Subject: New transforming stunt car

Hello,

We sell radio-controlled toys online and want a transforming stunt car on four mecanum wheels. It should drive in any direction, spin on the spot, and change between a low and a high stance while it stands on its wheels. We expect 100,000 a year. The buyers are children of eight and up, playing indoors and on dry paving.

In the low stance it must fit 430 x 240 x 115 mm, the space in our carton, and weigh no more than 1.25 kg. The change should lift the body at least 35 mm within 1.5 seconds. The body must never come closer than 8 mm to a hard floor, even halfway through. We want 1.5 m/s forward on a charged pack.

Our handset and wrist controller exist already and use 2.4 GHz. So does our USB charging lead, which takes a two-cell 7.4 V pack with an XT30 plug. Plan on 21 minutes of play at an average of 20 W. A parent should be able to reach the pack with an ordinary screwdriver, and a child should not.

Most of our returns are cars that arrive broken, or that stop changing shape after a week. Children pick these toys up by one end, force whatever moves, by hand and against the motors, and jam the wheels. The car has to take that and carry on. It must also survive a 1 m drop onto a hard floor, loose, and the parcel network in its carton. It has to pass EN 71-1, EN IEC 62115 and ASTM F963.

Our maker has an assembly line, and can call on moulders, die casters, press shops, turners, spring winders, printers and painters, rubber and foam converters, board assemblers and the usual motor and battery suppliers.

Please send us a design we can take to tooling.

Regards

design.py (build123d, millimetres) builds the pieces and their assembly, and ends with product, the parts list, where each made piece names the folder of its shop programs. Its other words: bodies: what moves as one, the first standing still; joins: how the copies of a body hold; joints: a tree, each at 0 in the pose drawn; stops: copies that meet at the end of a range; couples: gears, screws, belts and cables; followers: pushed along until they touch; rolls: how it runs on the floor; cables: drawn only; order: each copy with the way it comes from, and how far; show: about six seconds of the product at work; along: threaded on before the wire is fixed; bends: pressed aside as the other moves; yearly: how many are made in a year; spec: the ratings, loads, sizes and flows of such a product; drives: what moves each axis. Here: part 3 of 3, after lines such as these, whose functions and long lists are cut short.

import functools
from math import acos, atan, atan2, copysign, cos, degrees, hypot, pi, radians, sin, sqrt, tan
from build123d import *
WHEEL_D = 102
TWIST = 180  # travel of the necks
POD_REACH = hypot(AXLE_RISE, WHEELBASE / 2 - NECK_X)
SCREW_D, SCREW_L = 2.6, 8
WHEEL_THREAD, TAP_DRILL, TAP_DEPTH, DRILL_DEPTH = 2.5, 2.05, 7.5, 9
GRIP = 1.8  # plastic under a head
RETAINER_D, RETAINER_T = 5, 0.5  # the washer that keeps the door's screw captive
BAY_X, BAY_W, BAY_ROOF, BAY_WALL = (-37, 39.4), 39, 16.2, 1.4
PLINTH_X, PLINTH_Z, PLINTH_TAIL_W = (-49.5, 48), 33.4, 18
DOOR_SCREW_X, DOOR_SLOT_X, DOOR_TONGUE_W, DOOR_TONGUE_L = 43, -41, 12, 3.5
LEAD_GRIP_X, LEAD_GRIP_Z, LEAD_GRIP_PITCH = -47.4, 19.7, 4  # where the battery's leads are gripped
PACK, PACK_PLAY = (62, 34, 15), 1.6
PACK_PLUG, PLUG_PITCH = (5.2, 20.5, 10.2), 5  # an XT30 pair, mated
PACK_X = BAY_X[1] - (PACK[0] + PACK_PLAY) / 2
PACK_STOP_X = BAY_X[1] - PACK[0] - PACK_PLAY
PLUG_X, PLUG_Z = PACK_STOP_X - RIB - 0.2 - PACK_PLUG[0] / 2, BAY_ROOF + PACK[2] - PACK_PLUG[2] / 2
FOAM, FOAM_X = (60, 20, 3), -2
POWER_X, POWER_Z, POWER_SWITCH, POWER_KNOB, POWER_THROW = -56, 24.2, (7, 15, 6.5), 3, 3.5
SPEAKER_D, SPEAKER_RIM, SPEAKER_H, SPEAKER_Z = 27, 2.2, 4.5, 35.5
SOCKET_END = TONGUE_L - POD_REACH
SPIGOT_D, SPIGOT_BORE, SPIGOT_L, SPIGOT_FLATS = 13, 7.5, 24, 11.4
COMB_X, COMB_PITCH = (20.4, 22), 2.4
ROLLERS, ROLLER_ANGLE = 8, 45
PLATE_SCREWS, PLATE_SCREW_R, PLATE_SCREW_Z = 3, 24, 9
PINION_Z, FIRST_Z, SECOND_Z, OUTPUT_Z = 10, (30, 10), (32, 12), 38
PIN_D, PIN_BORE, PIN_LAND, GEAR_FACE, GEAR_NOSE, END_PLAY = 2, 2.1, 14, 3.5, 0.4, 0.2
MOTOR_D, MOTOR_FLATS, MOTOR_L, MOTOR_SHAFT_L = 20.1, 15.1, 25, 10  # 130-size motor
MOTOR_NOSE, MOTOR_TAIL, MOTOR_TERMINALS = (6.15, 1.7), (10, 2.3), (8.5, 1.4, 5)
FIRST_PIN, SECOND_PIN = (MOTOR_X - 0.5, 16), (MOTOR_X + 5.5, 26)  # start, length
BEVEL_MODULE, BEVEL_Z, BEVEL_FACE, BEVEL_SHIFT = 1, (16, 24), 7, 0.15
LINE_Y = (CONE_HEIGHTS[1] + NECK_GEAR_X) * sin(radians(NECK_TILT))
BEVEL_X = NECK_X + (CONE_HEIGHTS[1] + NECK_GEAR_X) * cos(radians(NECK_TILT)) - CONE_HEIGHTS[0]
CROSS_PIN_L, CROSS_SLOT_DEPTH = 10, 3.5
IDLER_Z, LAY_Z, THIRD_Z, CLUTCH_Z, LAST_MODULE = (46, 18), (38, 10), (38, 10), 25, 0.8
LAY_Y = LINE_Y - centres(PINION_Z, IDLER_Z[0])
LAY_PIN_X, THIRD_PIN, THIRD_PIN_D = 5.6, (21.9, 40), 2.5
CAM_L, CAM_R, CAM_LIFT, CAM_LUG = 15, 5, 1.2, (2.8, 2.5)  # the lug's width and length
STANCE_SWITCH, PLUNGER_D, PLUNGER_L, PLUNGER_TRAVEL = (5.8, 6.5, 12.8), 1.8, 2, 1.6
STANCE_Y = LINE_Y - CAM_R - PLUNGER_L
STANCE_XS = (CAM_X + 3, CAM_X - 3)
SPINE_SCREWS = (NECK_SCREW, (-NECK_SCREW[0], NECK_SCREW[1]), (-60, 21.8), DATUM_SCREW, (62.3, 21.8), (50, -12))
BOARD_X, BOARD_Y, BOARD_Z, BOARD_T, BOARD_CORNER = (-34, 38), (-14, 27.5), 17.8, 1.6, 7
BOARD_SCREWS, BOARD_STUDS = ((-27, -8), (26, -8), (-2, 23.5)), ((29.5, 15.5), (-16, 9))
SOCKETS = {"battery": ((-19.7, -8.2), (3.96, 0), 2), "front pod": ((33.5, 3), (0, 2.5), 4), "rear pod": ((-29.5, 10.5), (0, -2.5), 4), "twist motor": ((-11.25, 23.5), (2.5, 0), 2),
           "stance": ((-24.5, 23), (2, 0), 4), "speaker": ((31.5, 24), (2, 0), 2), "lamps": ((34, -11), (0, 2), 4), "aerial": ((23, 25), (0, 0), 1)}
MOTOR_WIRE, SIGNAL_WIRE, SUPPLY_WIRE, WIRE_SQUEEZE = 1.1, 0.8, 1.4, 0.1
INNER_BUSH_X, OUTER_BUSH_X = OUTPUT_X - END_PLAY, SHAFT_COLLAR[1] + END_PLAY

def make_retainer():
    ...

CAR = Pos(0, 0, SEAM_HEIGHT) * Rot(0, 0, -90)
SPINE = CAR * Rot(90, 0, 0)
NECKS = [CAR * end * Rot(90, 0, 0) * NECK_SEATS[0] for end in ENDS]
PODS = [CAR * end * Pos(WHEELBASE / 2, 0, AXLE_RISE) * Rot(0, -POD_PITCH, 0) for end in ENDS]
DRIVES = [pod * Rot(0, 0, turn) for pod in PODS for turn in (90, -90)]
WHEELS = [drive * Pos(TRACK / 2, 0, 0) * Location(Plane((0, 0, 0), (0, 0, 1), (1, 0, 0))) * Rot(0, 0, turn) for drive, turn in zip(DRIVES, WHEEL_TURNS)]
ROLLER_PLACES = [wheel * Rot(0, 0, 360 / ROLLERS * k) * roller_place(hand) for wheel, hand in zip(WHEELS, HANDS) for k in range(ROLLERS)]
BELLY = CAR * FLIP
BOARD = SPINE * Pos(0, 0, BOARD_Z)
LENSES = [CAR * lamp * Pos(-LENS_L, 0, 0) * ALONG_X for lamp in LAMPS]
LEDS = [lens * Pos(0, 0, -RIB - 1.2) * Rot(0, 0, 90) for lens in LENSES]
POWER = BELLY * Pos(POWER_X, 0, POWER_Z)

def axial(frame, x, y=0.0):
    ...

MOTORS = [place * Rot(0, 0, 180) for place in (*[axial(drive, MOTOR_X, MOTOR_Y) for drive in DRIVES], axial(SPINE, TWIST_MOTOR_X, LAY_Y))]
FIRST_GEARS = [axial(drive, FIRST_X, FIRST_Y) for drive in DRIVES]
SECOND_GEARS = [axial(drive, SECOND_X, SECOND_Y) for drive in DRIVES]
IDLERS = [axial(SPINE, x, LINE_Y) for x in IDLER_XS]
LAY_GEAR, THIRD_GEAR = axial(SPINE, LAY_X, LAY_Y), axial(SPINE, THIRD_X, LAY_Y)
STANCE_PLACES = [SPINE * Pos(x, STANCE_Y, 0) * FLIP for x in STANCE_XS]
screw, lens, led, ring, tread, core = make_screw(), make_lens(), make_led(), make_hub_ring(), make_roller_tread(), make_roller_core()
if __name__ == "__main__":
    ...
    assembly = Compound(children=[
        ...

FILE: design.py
        BELLY * Pos(DOOR_SCREW_X, 0, PLINTH_Z + GRIP) * screw,  # Door screw-1
        BELLY * Pos(DOOR_SCREW_X, 0, PLINTH_Z - RETAINER_T) * make_retainer(),  # Screw retainer-1
    ])


# ================================================================ product
def spot(frame, x=0.0, y=0.0, z=0.0):
    return [round(v, 3) for v in (frame * Pos(x, y, z)).position]


def way(frame, x=0.0, y=0.0, z=0.0):
    return [round(v, 5) for v in (frame * Pos(x, y, z)).position - frame.position]


def copies(name, count, after=0):
    return [f"{name}-{after + k + 1}" for k in range(count)]


def made(material, finish, *names):
    return {name: {"folder": name.lower().replace(" ", "_"), "material": material, "finish": finish} for name in names}


def put(names, frame=None, x=0.0, y=0.0, z=0.0):
    """A step of the order: it comes in along (x, y, z) of the frame, from that far away."""
    step = {"put": names if isinstance(names, list) else [names]}
    if frame:
        travel = sqrt(x * x + y * y + z * z)
        step |= {"from": way(frame, x / travel, y / travel, z / travel), "travel": travel}
    return step


def group(name, *steps):
    return {"group": name, "steps": list(steps)}


def hinge(name, on, frame, **more):
    return {"name": name, "type": "hinge", "on": on, "moves": name, "at": spot(frame), "axis": way(frame, z=1), **more}


def mesh(follows, drive, ratio, *between):
    return {"follows": follows, "drive": drive, "ratio": ratio, "between": list(between)}


CORNERS = ("front left", "front right", "rear right", "rear left")
POD_NAMES = ("front pod", "rear pod")
OUTER_PLATES, INNER_PLATES = [[f"{side} plate {'AB'[k % 2]}-{k // 2 + 1}" for k in range(4)] for side in ("Outer", "Inner")]
BLACK, BLUE, WHITE = "#141416 plastic", "#86b7cc paint", "#f0eee4 plastic"
MOTOR = "130 size brushed DC motor 7.4 V 13500 rpm, 7.7 mN m at 1.9 A stalled, with knurled shaft and suppression capacitors"
POWER_UNIT, STANCE_UNIT = "slide switch SPDT 6 A", f"long-stroke subminiature micro switch 1 A, trips at 0.5 of {PLUNGER_TRAVEL} mm"

pieces = {
    **made("ABS", BLUE, "Nose shell", "Chin cover", "Upper pod trim", "Lower pod trim"),
    **made("ABS", BLACK, "Upper shell", "Lower shell", "Canopy", "Deck panel", "Battery door", "Upper pod shell", "Lower pod shell", "Neck ball", "Hub ring",
           "Upper drive case", "Lower drive case", "Right twist case", "Left twist case"),
    **{name: {"folder": "hood", "material": "ABS", "finish": finish} for name, finish in (("Front hood", "#86b7cc plastic"), ("Rear hood", BLACK))},
    **made("PC", "clear", "Lens", "Outer plate A", "Outer plate B", "Inner plate A", "Inner plate B"),
    **made("TPE", "#8fcbec plastic", "Roller tread"),
    **made("PA6", BLACK, "Roller core"),
    **made("acetal (POM)", WHITE, "Motor pinion", "First gear", "Second gear", "Idler gear", "Lay gear", "Third gear", "Output gear", "Bush", "Clutch gear", "Stance cam"),
    "Detent": {"folder": "detent", "material": "acetal (POM)", "finish": WHITE, "flexible": True},
    **made("PA6", WHITE, "Clutch plate", "Hex driver"),
    # The bevel gears bear 1.7 N m at a neck, well over the 0.6 at which its clutch lets go.
    **made("PA6-GF30", BLACK, "Neck spigot", "Neck gear"),
    **made("PBT-GF30", WHITE, "Bevel pinion", "Clutch pinion"),
    **made("bolt steel 23MnB4", "zinc steel", "Wheel shaft"),
    **made("steel C45", "zinc steel", "Twist shaft"),
    **made("spring steel", "steel", "Clutch spring"),
    **made("FR4", "green", "Main board"),
    **{f"{name} screw": {"bought": f"TAPPING {SCREW_D}x{SCREW_L}"} for name in ("Plate", "Case", "Pod", "Spine", "Board", "Body", "Door")},
    "Wheel screw": {"bought": f"ISO7045 M{WHEEL_THREAD}x{SCREW_L}"},
    **{name: {"bought": f"ISO2338 {d}x{length}"} for name, d, length in (("First gear pin", PIN_D, FIRST_PIN[1]), ("Second gear pin", PIN_D, SECOND_PIN[1]), ("Lay gear pin", PIN_D, FIRST_PIN[1]),
                                                                         ("Third gear pin", THIRD_PIN_D, THIRD_PIN[1]), ("Cross pin", PIN_D, CROSS_PIN_L))},
    "Screw retainer": {"bought": f"polyamide screw retaining washer {RETAINER_D} x {RETAINER_T}", "material": "PA6", "finish": WHITE},
    "Clip": {"bought": "DIN6799 3.2"},
    "Neck circlip": {"bought": "DIN 471 circlip 13 x 1", "material": "spring steel", "finish": "blackened steel", "grams": 0.5, "flexible": True},
    "Spring washer": {"bought": "ISO7089 M4"},
    "LED": {"bought": "LED 5", "finish": "clear"},
    "Motor": {"bought": MOTOR, "material": "steel", "finish": "zinc steel", "grams": 16},
    "Motor shaft": {"bought": MOTOR, "material": "steel", "finish": "steel", "grams": 0.9},
    "Speaker": {"bought": "film cone speaker 27 mm 32 ohm 0.25 W", "finish": BLACK, "grams": 4},
    "Battery": {"bought": "lithium polymer battery, 2 cells, 7.4 V 1.3 Ah, with protection board and thermistor", "finish": "#2f62b5 plastic", "grams": 68},
    "Battery plug": {"bought": "XT30 2-pin plug and socket 15 A", "finish": "#e8b81c plastic", "grams": 1.5},
    "Battery pad": {"bought": "self-adhesive EVA foam pad {} x {} x {}".format(*FOAM), "material": "foam", "finish": BLACK},
    "Power switch": {"bought": POWER_UNIT, "finish": "zinc steel", "grams": 1.5},
    "Power knob": {"bought": POWER_UNIT, "finish": BLACK, "grams": 0.2},
    "Stance switch": {"bought": STANCE_UNIT, "finish": BLACK, "grams": 0.6},
    "Stance plunger": {"bought": STANCE_UNIT, "finish": "#c0281e plastic", "grams": 0.05},
}

bodies = {"body": ["Lower shell-1"], "power switch": ["Power knob-1"], "flat switch": ["Stance plunger-1"], "raised switch": ["Stance plunger-2"],
          "twist shaft": ["Twist shaft-1", "Stance cam-1", *copies("Clip", 3), *copies("Spring washer", 2), *copies("Cross pin", 2), "Clutch spring-1", "Clutch plate-1", "Clutch gear-1", "Clutch pinion-1", "Bevel pinion-1"],
          "twist gear 4": ["Third gear-1"], "twist gear 3": ["Idler gear-2"], "twist gear 2": ["Lay gear-1"], "twist gear 1": ["Idler gear-1"],
          "twist rotor": ["Motor shaft-5", "Motor pinion-5"]}
# Shells and panels are solvent cemented; speaker, switch, LEDs and lenses are hot glued in their seats.
joins = [["Nose shell-1", "Upper shell-1", "glue"], ["Chin cover-1", "Lower shell-1", "glue"], ["Canopy-1", "Nose shell-1", "glue"], ["Deck panel-1", "Upper shell-1", "glue"],
         ["Speaker-1", "Nose shell-1", "glue"], ["Power switch-1", "Lower shell-1", "glue"], ["Battery pad-1", "Battery door-1", "glue"],
         *[[lamp, "Lower shell-1", "glue"] for name in ("LED", "Lens") for lamp in copies(name, 4)], *[[f"Motor pinion-{k}", f"Motor shaft-{k}", "press"] for k in range(1, 6)]]
# The car twists on the floor: the pods stay upright on their wheels while the body rolls over between them and rises 40 mm, at least 9 mm clear of the floor.
joints = [{"name": f"{end} twist", "type": "hinge", "on": "body", "moves": f"{end} pod", "at": spot(neck), "axis": way(neck, x=sense), "range": [0, TWIST], "lifted": True}
          for end, neck, sense in zip(("front", "rear"), NECKS, (1, -1))]
joints += [hinge("twist shaft", "body", axial(SPINE, BEVEL_X - 5, LINE_Y)), hinge("twist gear 4", "body", THIRD_GEAR), hinge("twist gear 3", "body", IDLERS[1]),
           hinge("twist gear 2", "body", LAY_GEAR), hinge("twist gear 1", "body", IDLERS[0]), hinge("twist rotor", "body", MOTORS[4]),
           {"name": "power switch", "type": "slide", "on": "body", "moves": "power switch", "at": spot(POWER), "axis": way(POWER, y=-1), "range": [0, POWER_THROW], "holds_by": ["Power knob-1", "Power switch-1"]},
           *[{"name": name, "type": "slide", "on": "body", "moves": name, "at": spot(place), "axis": way(place, y=1), "range": [-lift, round(PLUNGER_TRAVEL - lift, 1)]}
             for name, place, lift in zip(("flat switch", "raised switch"), STANCE_PLACES, (CAM_LIFT, 0))]]
couples = [mesh("twist shaft", "front twist", -BEVEL_Z[1] / BEVEL_Z[0], "Clutch pinion-1", "Neck gear-1"),
           mesh("rear twist", "twist shaft", -BEVEL_Z[0] / BEVEL_Z[1], "Neck gear-2", "Bevel pinion-1"),
           mesh("twist gear 4", "twist shaft", -CLUTCH_Z / THIRD_Z[1], "Third gear-1", "Clutch gear-1"),
           mesh("twist gear 3", "twist gear 4", -THIRD_Z[0] / IDLER_Z[1], "Idler gear-2", "Third gear-1"),
           mesh("twist gear 2", "twist gear 3", -IDLER_Z[0] / LAY_Z[1], "Lay gear-1", "Idler gear-2"),
           mesh("twist gear 1", "twist gear 2", -LAY_Z[0] / IDLER_Z[1], "Idler gear-1", "Lay gear-1"),
           mesh("twist rotor", "twist gear 1", -IDLER_Z[0] / PINION_Z, "Motor pinion-5", "Idler gear-1")]
# One motor turns both necks through 354 to 1. Rising takes 0.2 N m with friction. Each neck's greased clutch slips at about 0.6, driven or wrung by hand; the motor stalls at 1.1.
# A stance switch trips about 20 degrees before its stop, and the motor runs on for 0.15 s. With the button held it drives both necks against their stops,
# which brings a wrung neck back into step. The motor's drag through the gears, 0.3 N m, and the detent hold the stance.
# The wheels' peak is the motor stalled on a full pack, 1.65 A, through 30.4 to 1; the rollers skid at 0.07 N m.
drives = [{"joint": "front twist", "by": ["Motor-5", "Motor shaft-5"], "rated": 0.3, "peak": 0.7, "speed": 180}]
order, closing = [], []

for p, (pod_name, pod, neck) in enumerate(zip(POD_NAMES, PODS, NECKS)):
    n = p + 1
    upper, lower, trims, hood_name = f"Upper pod shell-{n}", f"Lower pod shell-{n}", [f"Upper pod trim-{n}", f"Lower pod trim-{n}"], ("Front hood-1", "Rear hood-1")[p]
    bodies[pod_name] = [upper, lower, *trims, f"Neck spigot-{n}", f"Neck ball-{n}", hood_name, f"Neck gear-{n}", f"Neck circlip-{n}", f"Upper drive case-{n}", f"Lower drive case-{n}",
                        *[c for name in ("Motor", "First gear pin", "Second gear pin") for c in copies(name, 2, 2 * p)], *[c for name in ("Bush", "Case screw", "Pod screw") for c in copies(name, 4, 4 * p)]]
    joins += [[trims[0], upper, "glue"], [trims[1], lower, "glue"], [hood_name, f"Neck ball-{n}", "glue"], [f"Neck circlip-{n}", f"Neck spigot-{n}", "snap"]]
    order.append(group(f"{pod_name} neck", put(f"Neck spigot-{n}"), put(f"Neck gear-{n}", neck, x=-16), put(f"Neck circlip-{n}", neck, x=-9), put(f"Neck ball-{n}", pod, x=37), put(hood_name, neck, x=35)))

for w, (corner, drive, wheel) in enumerate(zip(CORNERS, DRIVES, WHEELS)):
    n, pod_name, name = w + 1, POD_NAMES[w // 2], f"{corner} wheel"
    bodies[name] = [f"Wheel shaft-{n}", f"Output gear-{n}", f"Hex driver-{n}", OUTER_PLATES[w], INNER_PLATES[w], f"Hub ring-{n}", f"Wheel screw-{n}", *copies("Plate screw", PLATE_SCREWS, PLATE_SCREWS * w)]
    bodies |= {f"{corner} gear 2": [f"Second gear-{n}"], f"{corner} gear 1": [f"First gear-{n}"], f"{corner} rotor": [f"Motor shaft-{n}", f"Motor pinion-{n}"]}
    joins += [[f"Output gear-{n}", f"Wheel shaft-{n}", "press"], [f"Hex driver-{n}", f"Wheel shaft-{n}", "press"], [f"Hub ring-{n}", OUTER_PLATES[w], "snap"]]
    joints += [hinge(name, pod_name, axial(drive, OUTER_BUSH_X)), hinge(f"{corner} gear 2", pod_name, SECOND_GEARS[w]), hinge(f"{corner} gear 1", pod_name, FIRST_GEARS[w]), hinge(f"{corner} rotor", pod_name, MOTORS[w])]
    couples += [mesh(f"{corner} gear 2", name, -OUTPUT_Z / SECOND_Z[1], f"Second gear-{n}", f"Output gear-{n}"),
                mesh(f"{corner} gear 1", f"{corner} gear 2", -SECOND_Z[0] / FIRST_Z[1], f"First gear-{n}", f"Second gear-{n}"),
                mesh(f"{corner} rotor", f"{corner} gear 1", -FIRST_Z[0] / PINION_Z, f"Motor pinion-{n}", f"First gear-{n}")]
    drives.append({"joint": name, "by": [f"Motor-{n}", f"Motor shaft-{n}"], "rated": 0.04, "peak": 0.16, "speed": 2000})
    laying = []
    for k in range(ROLLERS):
        r, place, roller = ROLLERS * w + k + 1, ROLLER_PLACES[ROLLERS * w + k], f"{corner} roller {k + 1}"
        bodies[roller] = [f"Roller core-{r}", f"Roller tread-{r}"]
        joins.append([f"Roller tread-{r}", f"Roller core-{r}", "press"])
        joints.append(hinge(roller, name, place))
        order.append(group(roller, put(f"Roller core-{r}"), put(f"Roller tread-{r}", place, z=50)))
        laying.append({"put": [f"@{roller}"], "path": [way(place, z=6), way(place, x=30)]})
    order += [group(name, put(INNER_PLATES[w]), *laying, put(OUTER_PLATES[w], wheel, z=40), put(copies("Plate screw", PLATE_SCREWS, PLATE_SCREWS * w), wheel, z=-45), put(f"Hub ring-{n}", wheel, z=20)),
              group(f"{corner} shaft", put(f"Wheel shaft-{n}"), put(f"Output gear-{n}", drive, x=-20), put(f"Bush-{2 * n - 1}", drive, x=-10), put(f"Bush-{2 * n}", drive, x=25), put(f"Hex driver-{n}", drive, x=20)),
              group(f"{corner} train", put([f"Motor-{n}", f"Motor shaft-{n}"]), put(f"Motor pinion-{n}", drive, x=12), put(f"First gear-{n}", drive, x=12), put(f"First gear pin-{n}", drive, x=20),
                    put(f"Second gear-{n}", drive, x=12), put(f"Second gear pin-{n}", drive, x=30), put(f"@{corner} shaft", drive, x=20))]
    closing += [put(f"@{name}", wheel, z=30), put(f"Wheel screw-{n}", wheel, z=35)]

# Each pod is wired, closed and tested with its neck, as a module, before it goes into the spine.
for p, (pod_name, pod) in enumerate(zip(POD_NAMES, PODS)):
    n, trains = p + 1, [put(f"@{corner} train", pod, z=30) for corner in CORNERS[2 * p:2 * p + 2]]
    order += [group(f"{pod_name} drive", put(f"Lower drive case-{n}"), *trains, put(f"Upper drive case-{n}", pod, z=25), put(copies("Case screw", 4, 4 * p), pod, z=25)),
              group(pod_name, put(f"Lower pod shell-{n}"), put(f"@{pod_name} drive", pod, z=45), put(f"@{pod_name} neck", pod, z=45), put(f"Upper pod shell-{n}", pod, z=40),
                    put(copies("Pod screw", 4, 4 * p), pod, z=-40), put(f"Upper pod trim-{n}", pod, z=35), put(f"Lower pod trim-{n}", pod, z=-35))]

order += [
    group("twist shaft", put("Twist shaft-1"), put("Clip-1", SPINE, z=-10), put("Spring washer-1", SPINE, x=50), put("Clutch spring-1", SPINE, x=50), put("Cross pin-1", SPINE, z=-12),
          *[put(name, SPINE, x=40) for name in ("Clutch plate-1", "Clutch gear-1", "Clutch pinion-1", "Spring washer-2")], put("Clip-2", SPINE, z=-10),
          put("Idler gear-2", SPINE, x=-115), put("Idler gear-1", SPINE, x=-95), put("Stance cam-1", SPINE, x=-45), put("Cross pin-2", SPINE, z=-12), put("Bevel pinion-1", SPINE, x=-25), put("Clip-3", SPINE, z=-10)),
    group("twist motor", put(["Motor-5", "Motor shaft-5"]), put("Motor pinion-5", SPINE, x=12)),
    group("lay gear", put("Lay gear pin-1"), put("Lay gear-1", SPINE, x=15)),
    group("third gear", put("Third gear pin-1"), put("Third gear-1", SPINE, x=40)),
    group("twist train", put("@twist shaft"), *[put(f"@{name}", SPINE, y=-25) for name in ("third gear", "lay gear", "twist motor")],
          *[put(f"@{name}", neck, x=-4, y=-60) for name, neck in zip(POD_NAMES, NECKS)]),
    group("spine", put("Right twist case-1"), put("Detent-1", SPINE, z=-30), put("@twist train", SPINE, z=-100),
          *[put([f"Stance switch-{k}", f"Stance plunger-{k}"], SPINE, z=-25) for k in (1, 2)], put("Left twist case-1", SPINE, z=-80), put(copies("Spine screw", len(SPINE_SCREWS)), SPINE, z=-25),
          put("Main board-1", SPINE, z=20), put(copies("Board screw", len(BOARD_SCREWS)), SPINE, z=20)),
    group("door", put("Battery door-1"), put("Battery pad-1", CAR, z=10)),
    group("top", put("Upper shell-1"), put("Nose shell-1", CAR, z=45), put("Canopy-1", CAR, z=15), put("Deck panel-1", CAR, z=25), put("Speaker-1", CAR, z=-45)),
    put("Lower shell-1"), put("Chin cover-1", CAR, z=-40), put(["Power switch-1", "Power knob-1"], CAR, z=45), put(copies("Lens", 4), CAR, z=30),
    *[{"put": [name], "path": [way(lens, z=-8.5), way(CAR, z=30)]} for name, lens in zip(copies("LED", 4), LENSES)],
    put("@spine", CAR, z=70), put("@top", CAR, z=60), put(copies("Body screw", 8), CAR, z=-45), *closing,
    put("Battery-1", CAR, z=-25), put("Battery plug-1", CAR, z=-25), put("Screw retainer-1", CAR, z=-10),
    {"put": ["@door"], "path": [way(CAR, x=DOOR_TONGUE_L + 0.2), way(CAR, z=-15)]}, put("Door screw-1", CAR, z=-15),
]


def pin(socket, k):
    (x, y), (dx, dy), _ = SOCKETS[socket]
    return x + k * dx, y + k * dy


def from_socket(socket, k, rise=7):
    return [("body", spot(BOARD, *pin(socket, k), BOARD_T + z)) for z in (0, rise - 2, rise)]


def looped(socket, k, toward, radius, rise):
    """Out of a socket and round a half circle, back toward the board."""
    (x, y), (u, v, _) = pin(socket, k), Vector(*toward).normalized() * radius
    arc = [(x + u * (1 - cos(j * pi / 4)), y + v * (1 - cos(j * pi / 4)), BOARD_T + rise + radius * sin(j * pi / 4)) for j in range(1, 5)]
    return from_socket(socket, k, rise) + run(BOARD, *arc)


def run(frame, *points, body="body", shift=(0, 0, 0)):
    return [(body, spot(frame, *[v + s for v, s in zip(point, shift)])) for point in points]


def lead(d, colour, *legs):
    """A wire through the points of its legs, heading at each from the one before to the one after."""
    points = [point for leg in legs for point in leg]
    steps = [Vector(*b[1]) - Vector(*a[1]) for a, b in zip(points, points[1:])]
    ways = [step / step.length ** 2 for step in steps]
    return {"d": d, "finish": f"{colour} plastic", "through": [[body, at, [round(v, 4) for v in (before + after).normalized()]] for (body, at), before, after in zip(points, [ways[0], *ways], [*ways, ways[-1]])]}


def terminal(motor, side):
    """A motor's solder tag, and the way to it."""
    return [spot(MOTORS[motor], MOTOR_FLATS / 2 + MOTOR_TERMINALS[1] + out, side * 2.2, MOTOR_TERMINALS[2] / 2 - MOTOR_L) for out in (2.8, 0)]


def led_leg(lamp, side):
    return run(LEDS[lamp], (side * 1.25, 0, -4), (side * 1.25, 0, -5))


# Rails: 7.4 V from the pack through its XT30 plug, the slide switch and a 5 A resettable fuse to three DRV8848 dual bridges (4 to 18 V, 2 A a motor), lamps and speaker:
#        2.7 A running, and 5.5 A for seconds with four motors stalled, which leaves 5.6 V from a spent pack; starts and reversals are ramped;
#        3.3 V, 40 mA from the regulator to the controller and the 2.4 GHz receiver.
# Each motor has a resettable fuse of 0.75 A on the board: in the warm body it holds 0.6 A and opens at 1.2, under the 1.5 A of a jammed motor.
# Front and rear wheel motors: bridges U4 and U5, four leads through each hollow neck; their crimped ends are threaded through it, then clipped into the plug. Twist motor: bridge U6.
# Stance switches: two inputs with pull-ups. Lamps: two strings of two 3 V LEDs on one transistor. Speaker: one transistor, with a loop of lead that lets the top be laid aside. All
cables = []
for p, (pod_name, pod, neck, s) in enumerate(zip(POD_NAMES, PODS, NECKS, (1, -1))):
    for k in range(4):
        (x, y), up, across, side = pin(pod_name, k), COMB_PITCH / 2 * (1, -1)[k // 2], MOTOR_WIRE / 2 * (1, -1)[k % 2], (1, -1)[k % 2]
        loop = looped(pod_name, k, (s, 0.4), 3.7, 9) + run(SPINE, (x + s * 7.2, y + 2, 21), (s * 44, 0.8 * y - 3, 15), (s * 51, 0.6 * y - 10, 12.5), (s * 58, 0.5 * y - 14.5, 7.5))
        bore = run(neck, (-SPIGOT_L - 3.5, up, across + s * 2), (-SPIGOT_L + 2, up, across)) + run(neck, (-2, up, across), body=pod_name)
        tongue = run(pod, (7 - POD_REACH, -across, up), (COMB_X[0] - 2 - POD_REACH, -across, up), (COMB_X[1] + 1 - POD_REACH, -across, up), (SOCKET_END - 1.5, -across, up), body=pod_name)
        over = run(pod, (-19.8, -across, 6), (-13, -across, 14.5), (13, -across, 14.5), (24, -across - 1, 9), (24.5, -across - 3, 4), body=pod_name) if k < 2 else []
        tag = [(pod_name, at) for at in terminal(2 * p + k // 2, side)]
        cables.append(lead(MOTOR_WIRE, ("red", "black")[k % 2], loop, bore, tongue, over, tag))
for k, (colour, side) in enumerate((("red", -1), ("black", 1))):
    x, z, tag = pin("twist motor", k)[0], -side * 2.2, LAY_Y - MOTOR_FLATS / 2 - MOTOR_TERMINALS[1]
    behind = run(SPINE, (-27, 18.5, 27), (-35.5, 17, 22), (-37, 12, 15), (-38.5, 0, 11), shift=(-1.2 * k, -1.2 * k, 0)) + run(SPINE, (-40 - k, -9, z + 4), (-37, tag - 1.3, z), (-34, tag - 1.3, z))
    cables.append(lead(MOTOR_WIRE, colour, looped("twist motor", k, (-1, -0.5), 3.5, 7)[:-2], behind, [("body", terminal(4, side)[1])]))
    x = pin("speaker", k)[0]
    slack = run(SPINE, (x - 4, 29.3, 19), (x - 10, 29.6, 15 + k), (-10, 28.6, 14 + k), (-15 - k, 28.6, 9), (-10, 28.6, 4 - k), (10, 29.5, 4 - 4 * k), (16, SPEAKER_Z - SPEAKER_RIM, 4 - 6 * k))
    cables.append(lead(SIGNAL_WIRE, colour, looped("speaker", k, (-0.5, 1), 2.8, 5), slack))
for k in range(4):
    x, bottom = pin("stance", k)[0], STANCE_Y - STANCE_SWITCH[1] - 3
    tag = (STANCE_XS[k // 2], bottom, (5, -5)[k % 2])
    down = run(SPINE, (x - 4, 20 - k, 26.5), (-36, 20 - k, 22), (-44 - k, 12 - k, 16), (tag[0], -2, 13 - k % 2), (tag[0], bottom - 3.5 - k % 2, 8 - k % 2), *[(tag[0], bottom - 4.5, -2)] * (k % 2), tag)
    cables.append(lead(SIGNAL_WIRE, "yellow", from_socket("stance", k, 4), down))
for k, (left, right, x, y) in enumerate(((0, 1, 40, 28.5), (2, 3, -37, 23))):
    along = [run(SPINE, (25, -13 + 1.2 * j, 32), (-18, -5 + 1.2 * j, 32)) if k else [] for j in (0, 1)]
    s = copysign(1, x)
    arch = [run(SPINE, (x - s * 8, 4, 33), (x - s * 9, 14, 32), (x - s * 4, y - 6, 26), (x, y - k, 14), (x, y, 0), (x - s * 2, y - 3, -14), (x - s * 9, 12, -28), (x - s * 8, 4, -31), shift=(s * j, -1.2 * j, 0)) for j in (0, 1)]
    cables += [lead(SIGNAL_WIRE, "red", from_socket("lamps", 2 * k), along[0], led_leg(right, 1)[::-1]),
               lead(SIGNAL_WIRE, "white", led_leg(right, -1), arch[0], led_leg(left, 1)[::-1]),
               lead(SIGNAL_WIRE, "black", from_socket("lamps", 2 * k + 1), along[1], arch[1], led_leg(left, -1)[::-1])]
# The pack's leads enter one end of the plug and the car's leave the other. These lie in a loop in the bay, so that the plug lifts 30 mm out of it to be parted.
SWITCH_TAG, PLUG_END, LANE_X = POWER_SWITCH[2] + 1.25 - POWER_Z, PACK_PLUG[1] / 2, BAY_X[0] + 1.7
GRIPPED = []
for colour, s in (("red", 1), ("black", -1)):
    pole, out, home, z = -PLUG_Z - s * PLUG_PITCH / 2, -29.6 - 0.8 * s, -LEAD_GRIP_Z + 0.8 * s, -s * LEAD_GRIP_PITCH / 2
    cables.append(lead(SUPPLY_WIRE, colour, run(SPINE, (PACK_X + 20, pole + 4, -PACK[1] / 2), (PACK_X + 16, pole + 4, -18.1), (PACK_X + 12, pole + 4, -18.2), (PACK_STOP_X + 8, pole + 4, -18.2), (PACK_STOP_X + 1, pole + 2, -18), (PLUG_X, pole, -13.5), (PLUG_X, pole, -PLUG_END))))
    GRIPPED.append(run(SPINE, (PLUG_X, pole, PLUG_END), (PLUG_X, pole, 12.6), ((PLUG_X + LANE_X) / 2, (pole + out) / 2, 15.8), (LANE_X, out, 12.6), (LANE_X, out, 9), (LANE_X, out, -10), (LANE_X, (out + home) / 2, -15 - 0.8 * s),
                       (LANE_X, home, -10), (LANE_X - 1, home, z - 2.6), (LANE_X - 5, -LEAD_GRIP_Z, z), (LEAD_GRIP_X + 3, -LEAD_GRIP_Z, z), (LEAD_GRIP_X, -LEAD_GRIP_Z, z), (LEAD_GRIP_X - 1, -LEAD_GRIP_Z, z)))
cables += [lead(SUPPLY_WIRE, "red", GRIPPED[0], run(SPINE, (LEAD_GRIP_X - 3.2, -18.4, -2), (LEAD_GRIP_X - 5.2, -16.7, -1.4), (POWER_X + 0.8, SWITCH_TAG, 0))),
           lead(SUPPLY_WIRE, "red", run(SPINE, (POWER_X, SWITCH_TAG, 5), (POWER_X + 1, SWITCH_TAG, 10), (-46, -12, 16), (-37, -9.5, 22), (-30, -7, 33), (-21, -6.5, 37)), from_socket("battery", 1, 12)[::-1]),
           lead(SUPPLY_WIRE, "black", GRIPPED[1], run(SPINE, (LEAD_GRIP_X - 3.2, -19.4, 3.6), (LEAD_GRIP_X - 3.4, -18.6, 7), (-47.5, -16, 13), (-38, -12.5, 21), (-31, -12, 31), (-24.5, -10.5, 35.5)), from_socket("battery", 0, 11)[::-1]),
           lead(SIGNAL_WIRE, "grey", from_socket("aerial", 0, 3), run(SPINE, (19, 25, 25.5), (8, 25, 26), (-4, 25, 26)))]

product = {
    "name": "Transforming RC stunt car toy with mecanum wheels",
    "yearly": 100000,
    "pieces": pieces,
    "bodies": bodies,
    "joins": joins,
    "joints": joints,
    "couples": couples,
    "stops": [{"joint": f"{end} twist", "at": angle, "between": [f"Neck spigot-{k + 1}", "Right twist case-1"]} for k, end in enumerate(("front", "rear")) for angle in (0, TWIST)],
    "followers": [{"joint": name, "between": [f"Stance plunger-{k + 1}", "Stance cam-1"], "toward": -1} for k, name in enumerate(("flat switch", "raised switch"))],
    "bends": [["Detent-1", "Stance cam-1"]],
    "drives": drives,
    "rolls": {"along": way(CAR, x=1), "wheels": [[f"{corner} wheel", *copies("Roller tread", ROLLERS, ROLLERS * w)] for w, corner in enumerate(CORNERS)]},
    "cables": cables,
    "order": order,
    "show": [{"light": True, "seconds": 0.5}, {"move": {"roll": round(pi * WHEEL_D)}, "seconds": 1.5}, {"move": {"front twist": TWIST}, "seconds": 1.5},
             {"move": {"front twist": 0}, "seconds": 1.5}, {"move": {"roll": 0}, "seconds": 1.5}],
    "spec": {"size": [214, 382, 102], "grams": 950, "volts": 7.4, "watts": 20, "run_hours": 0.35, "use": "toy"},
}
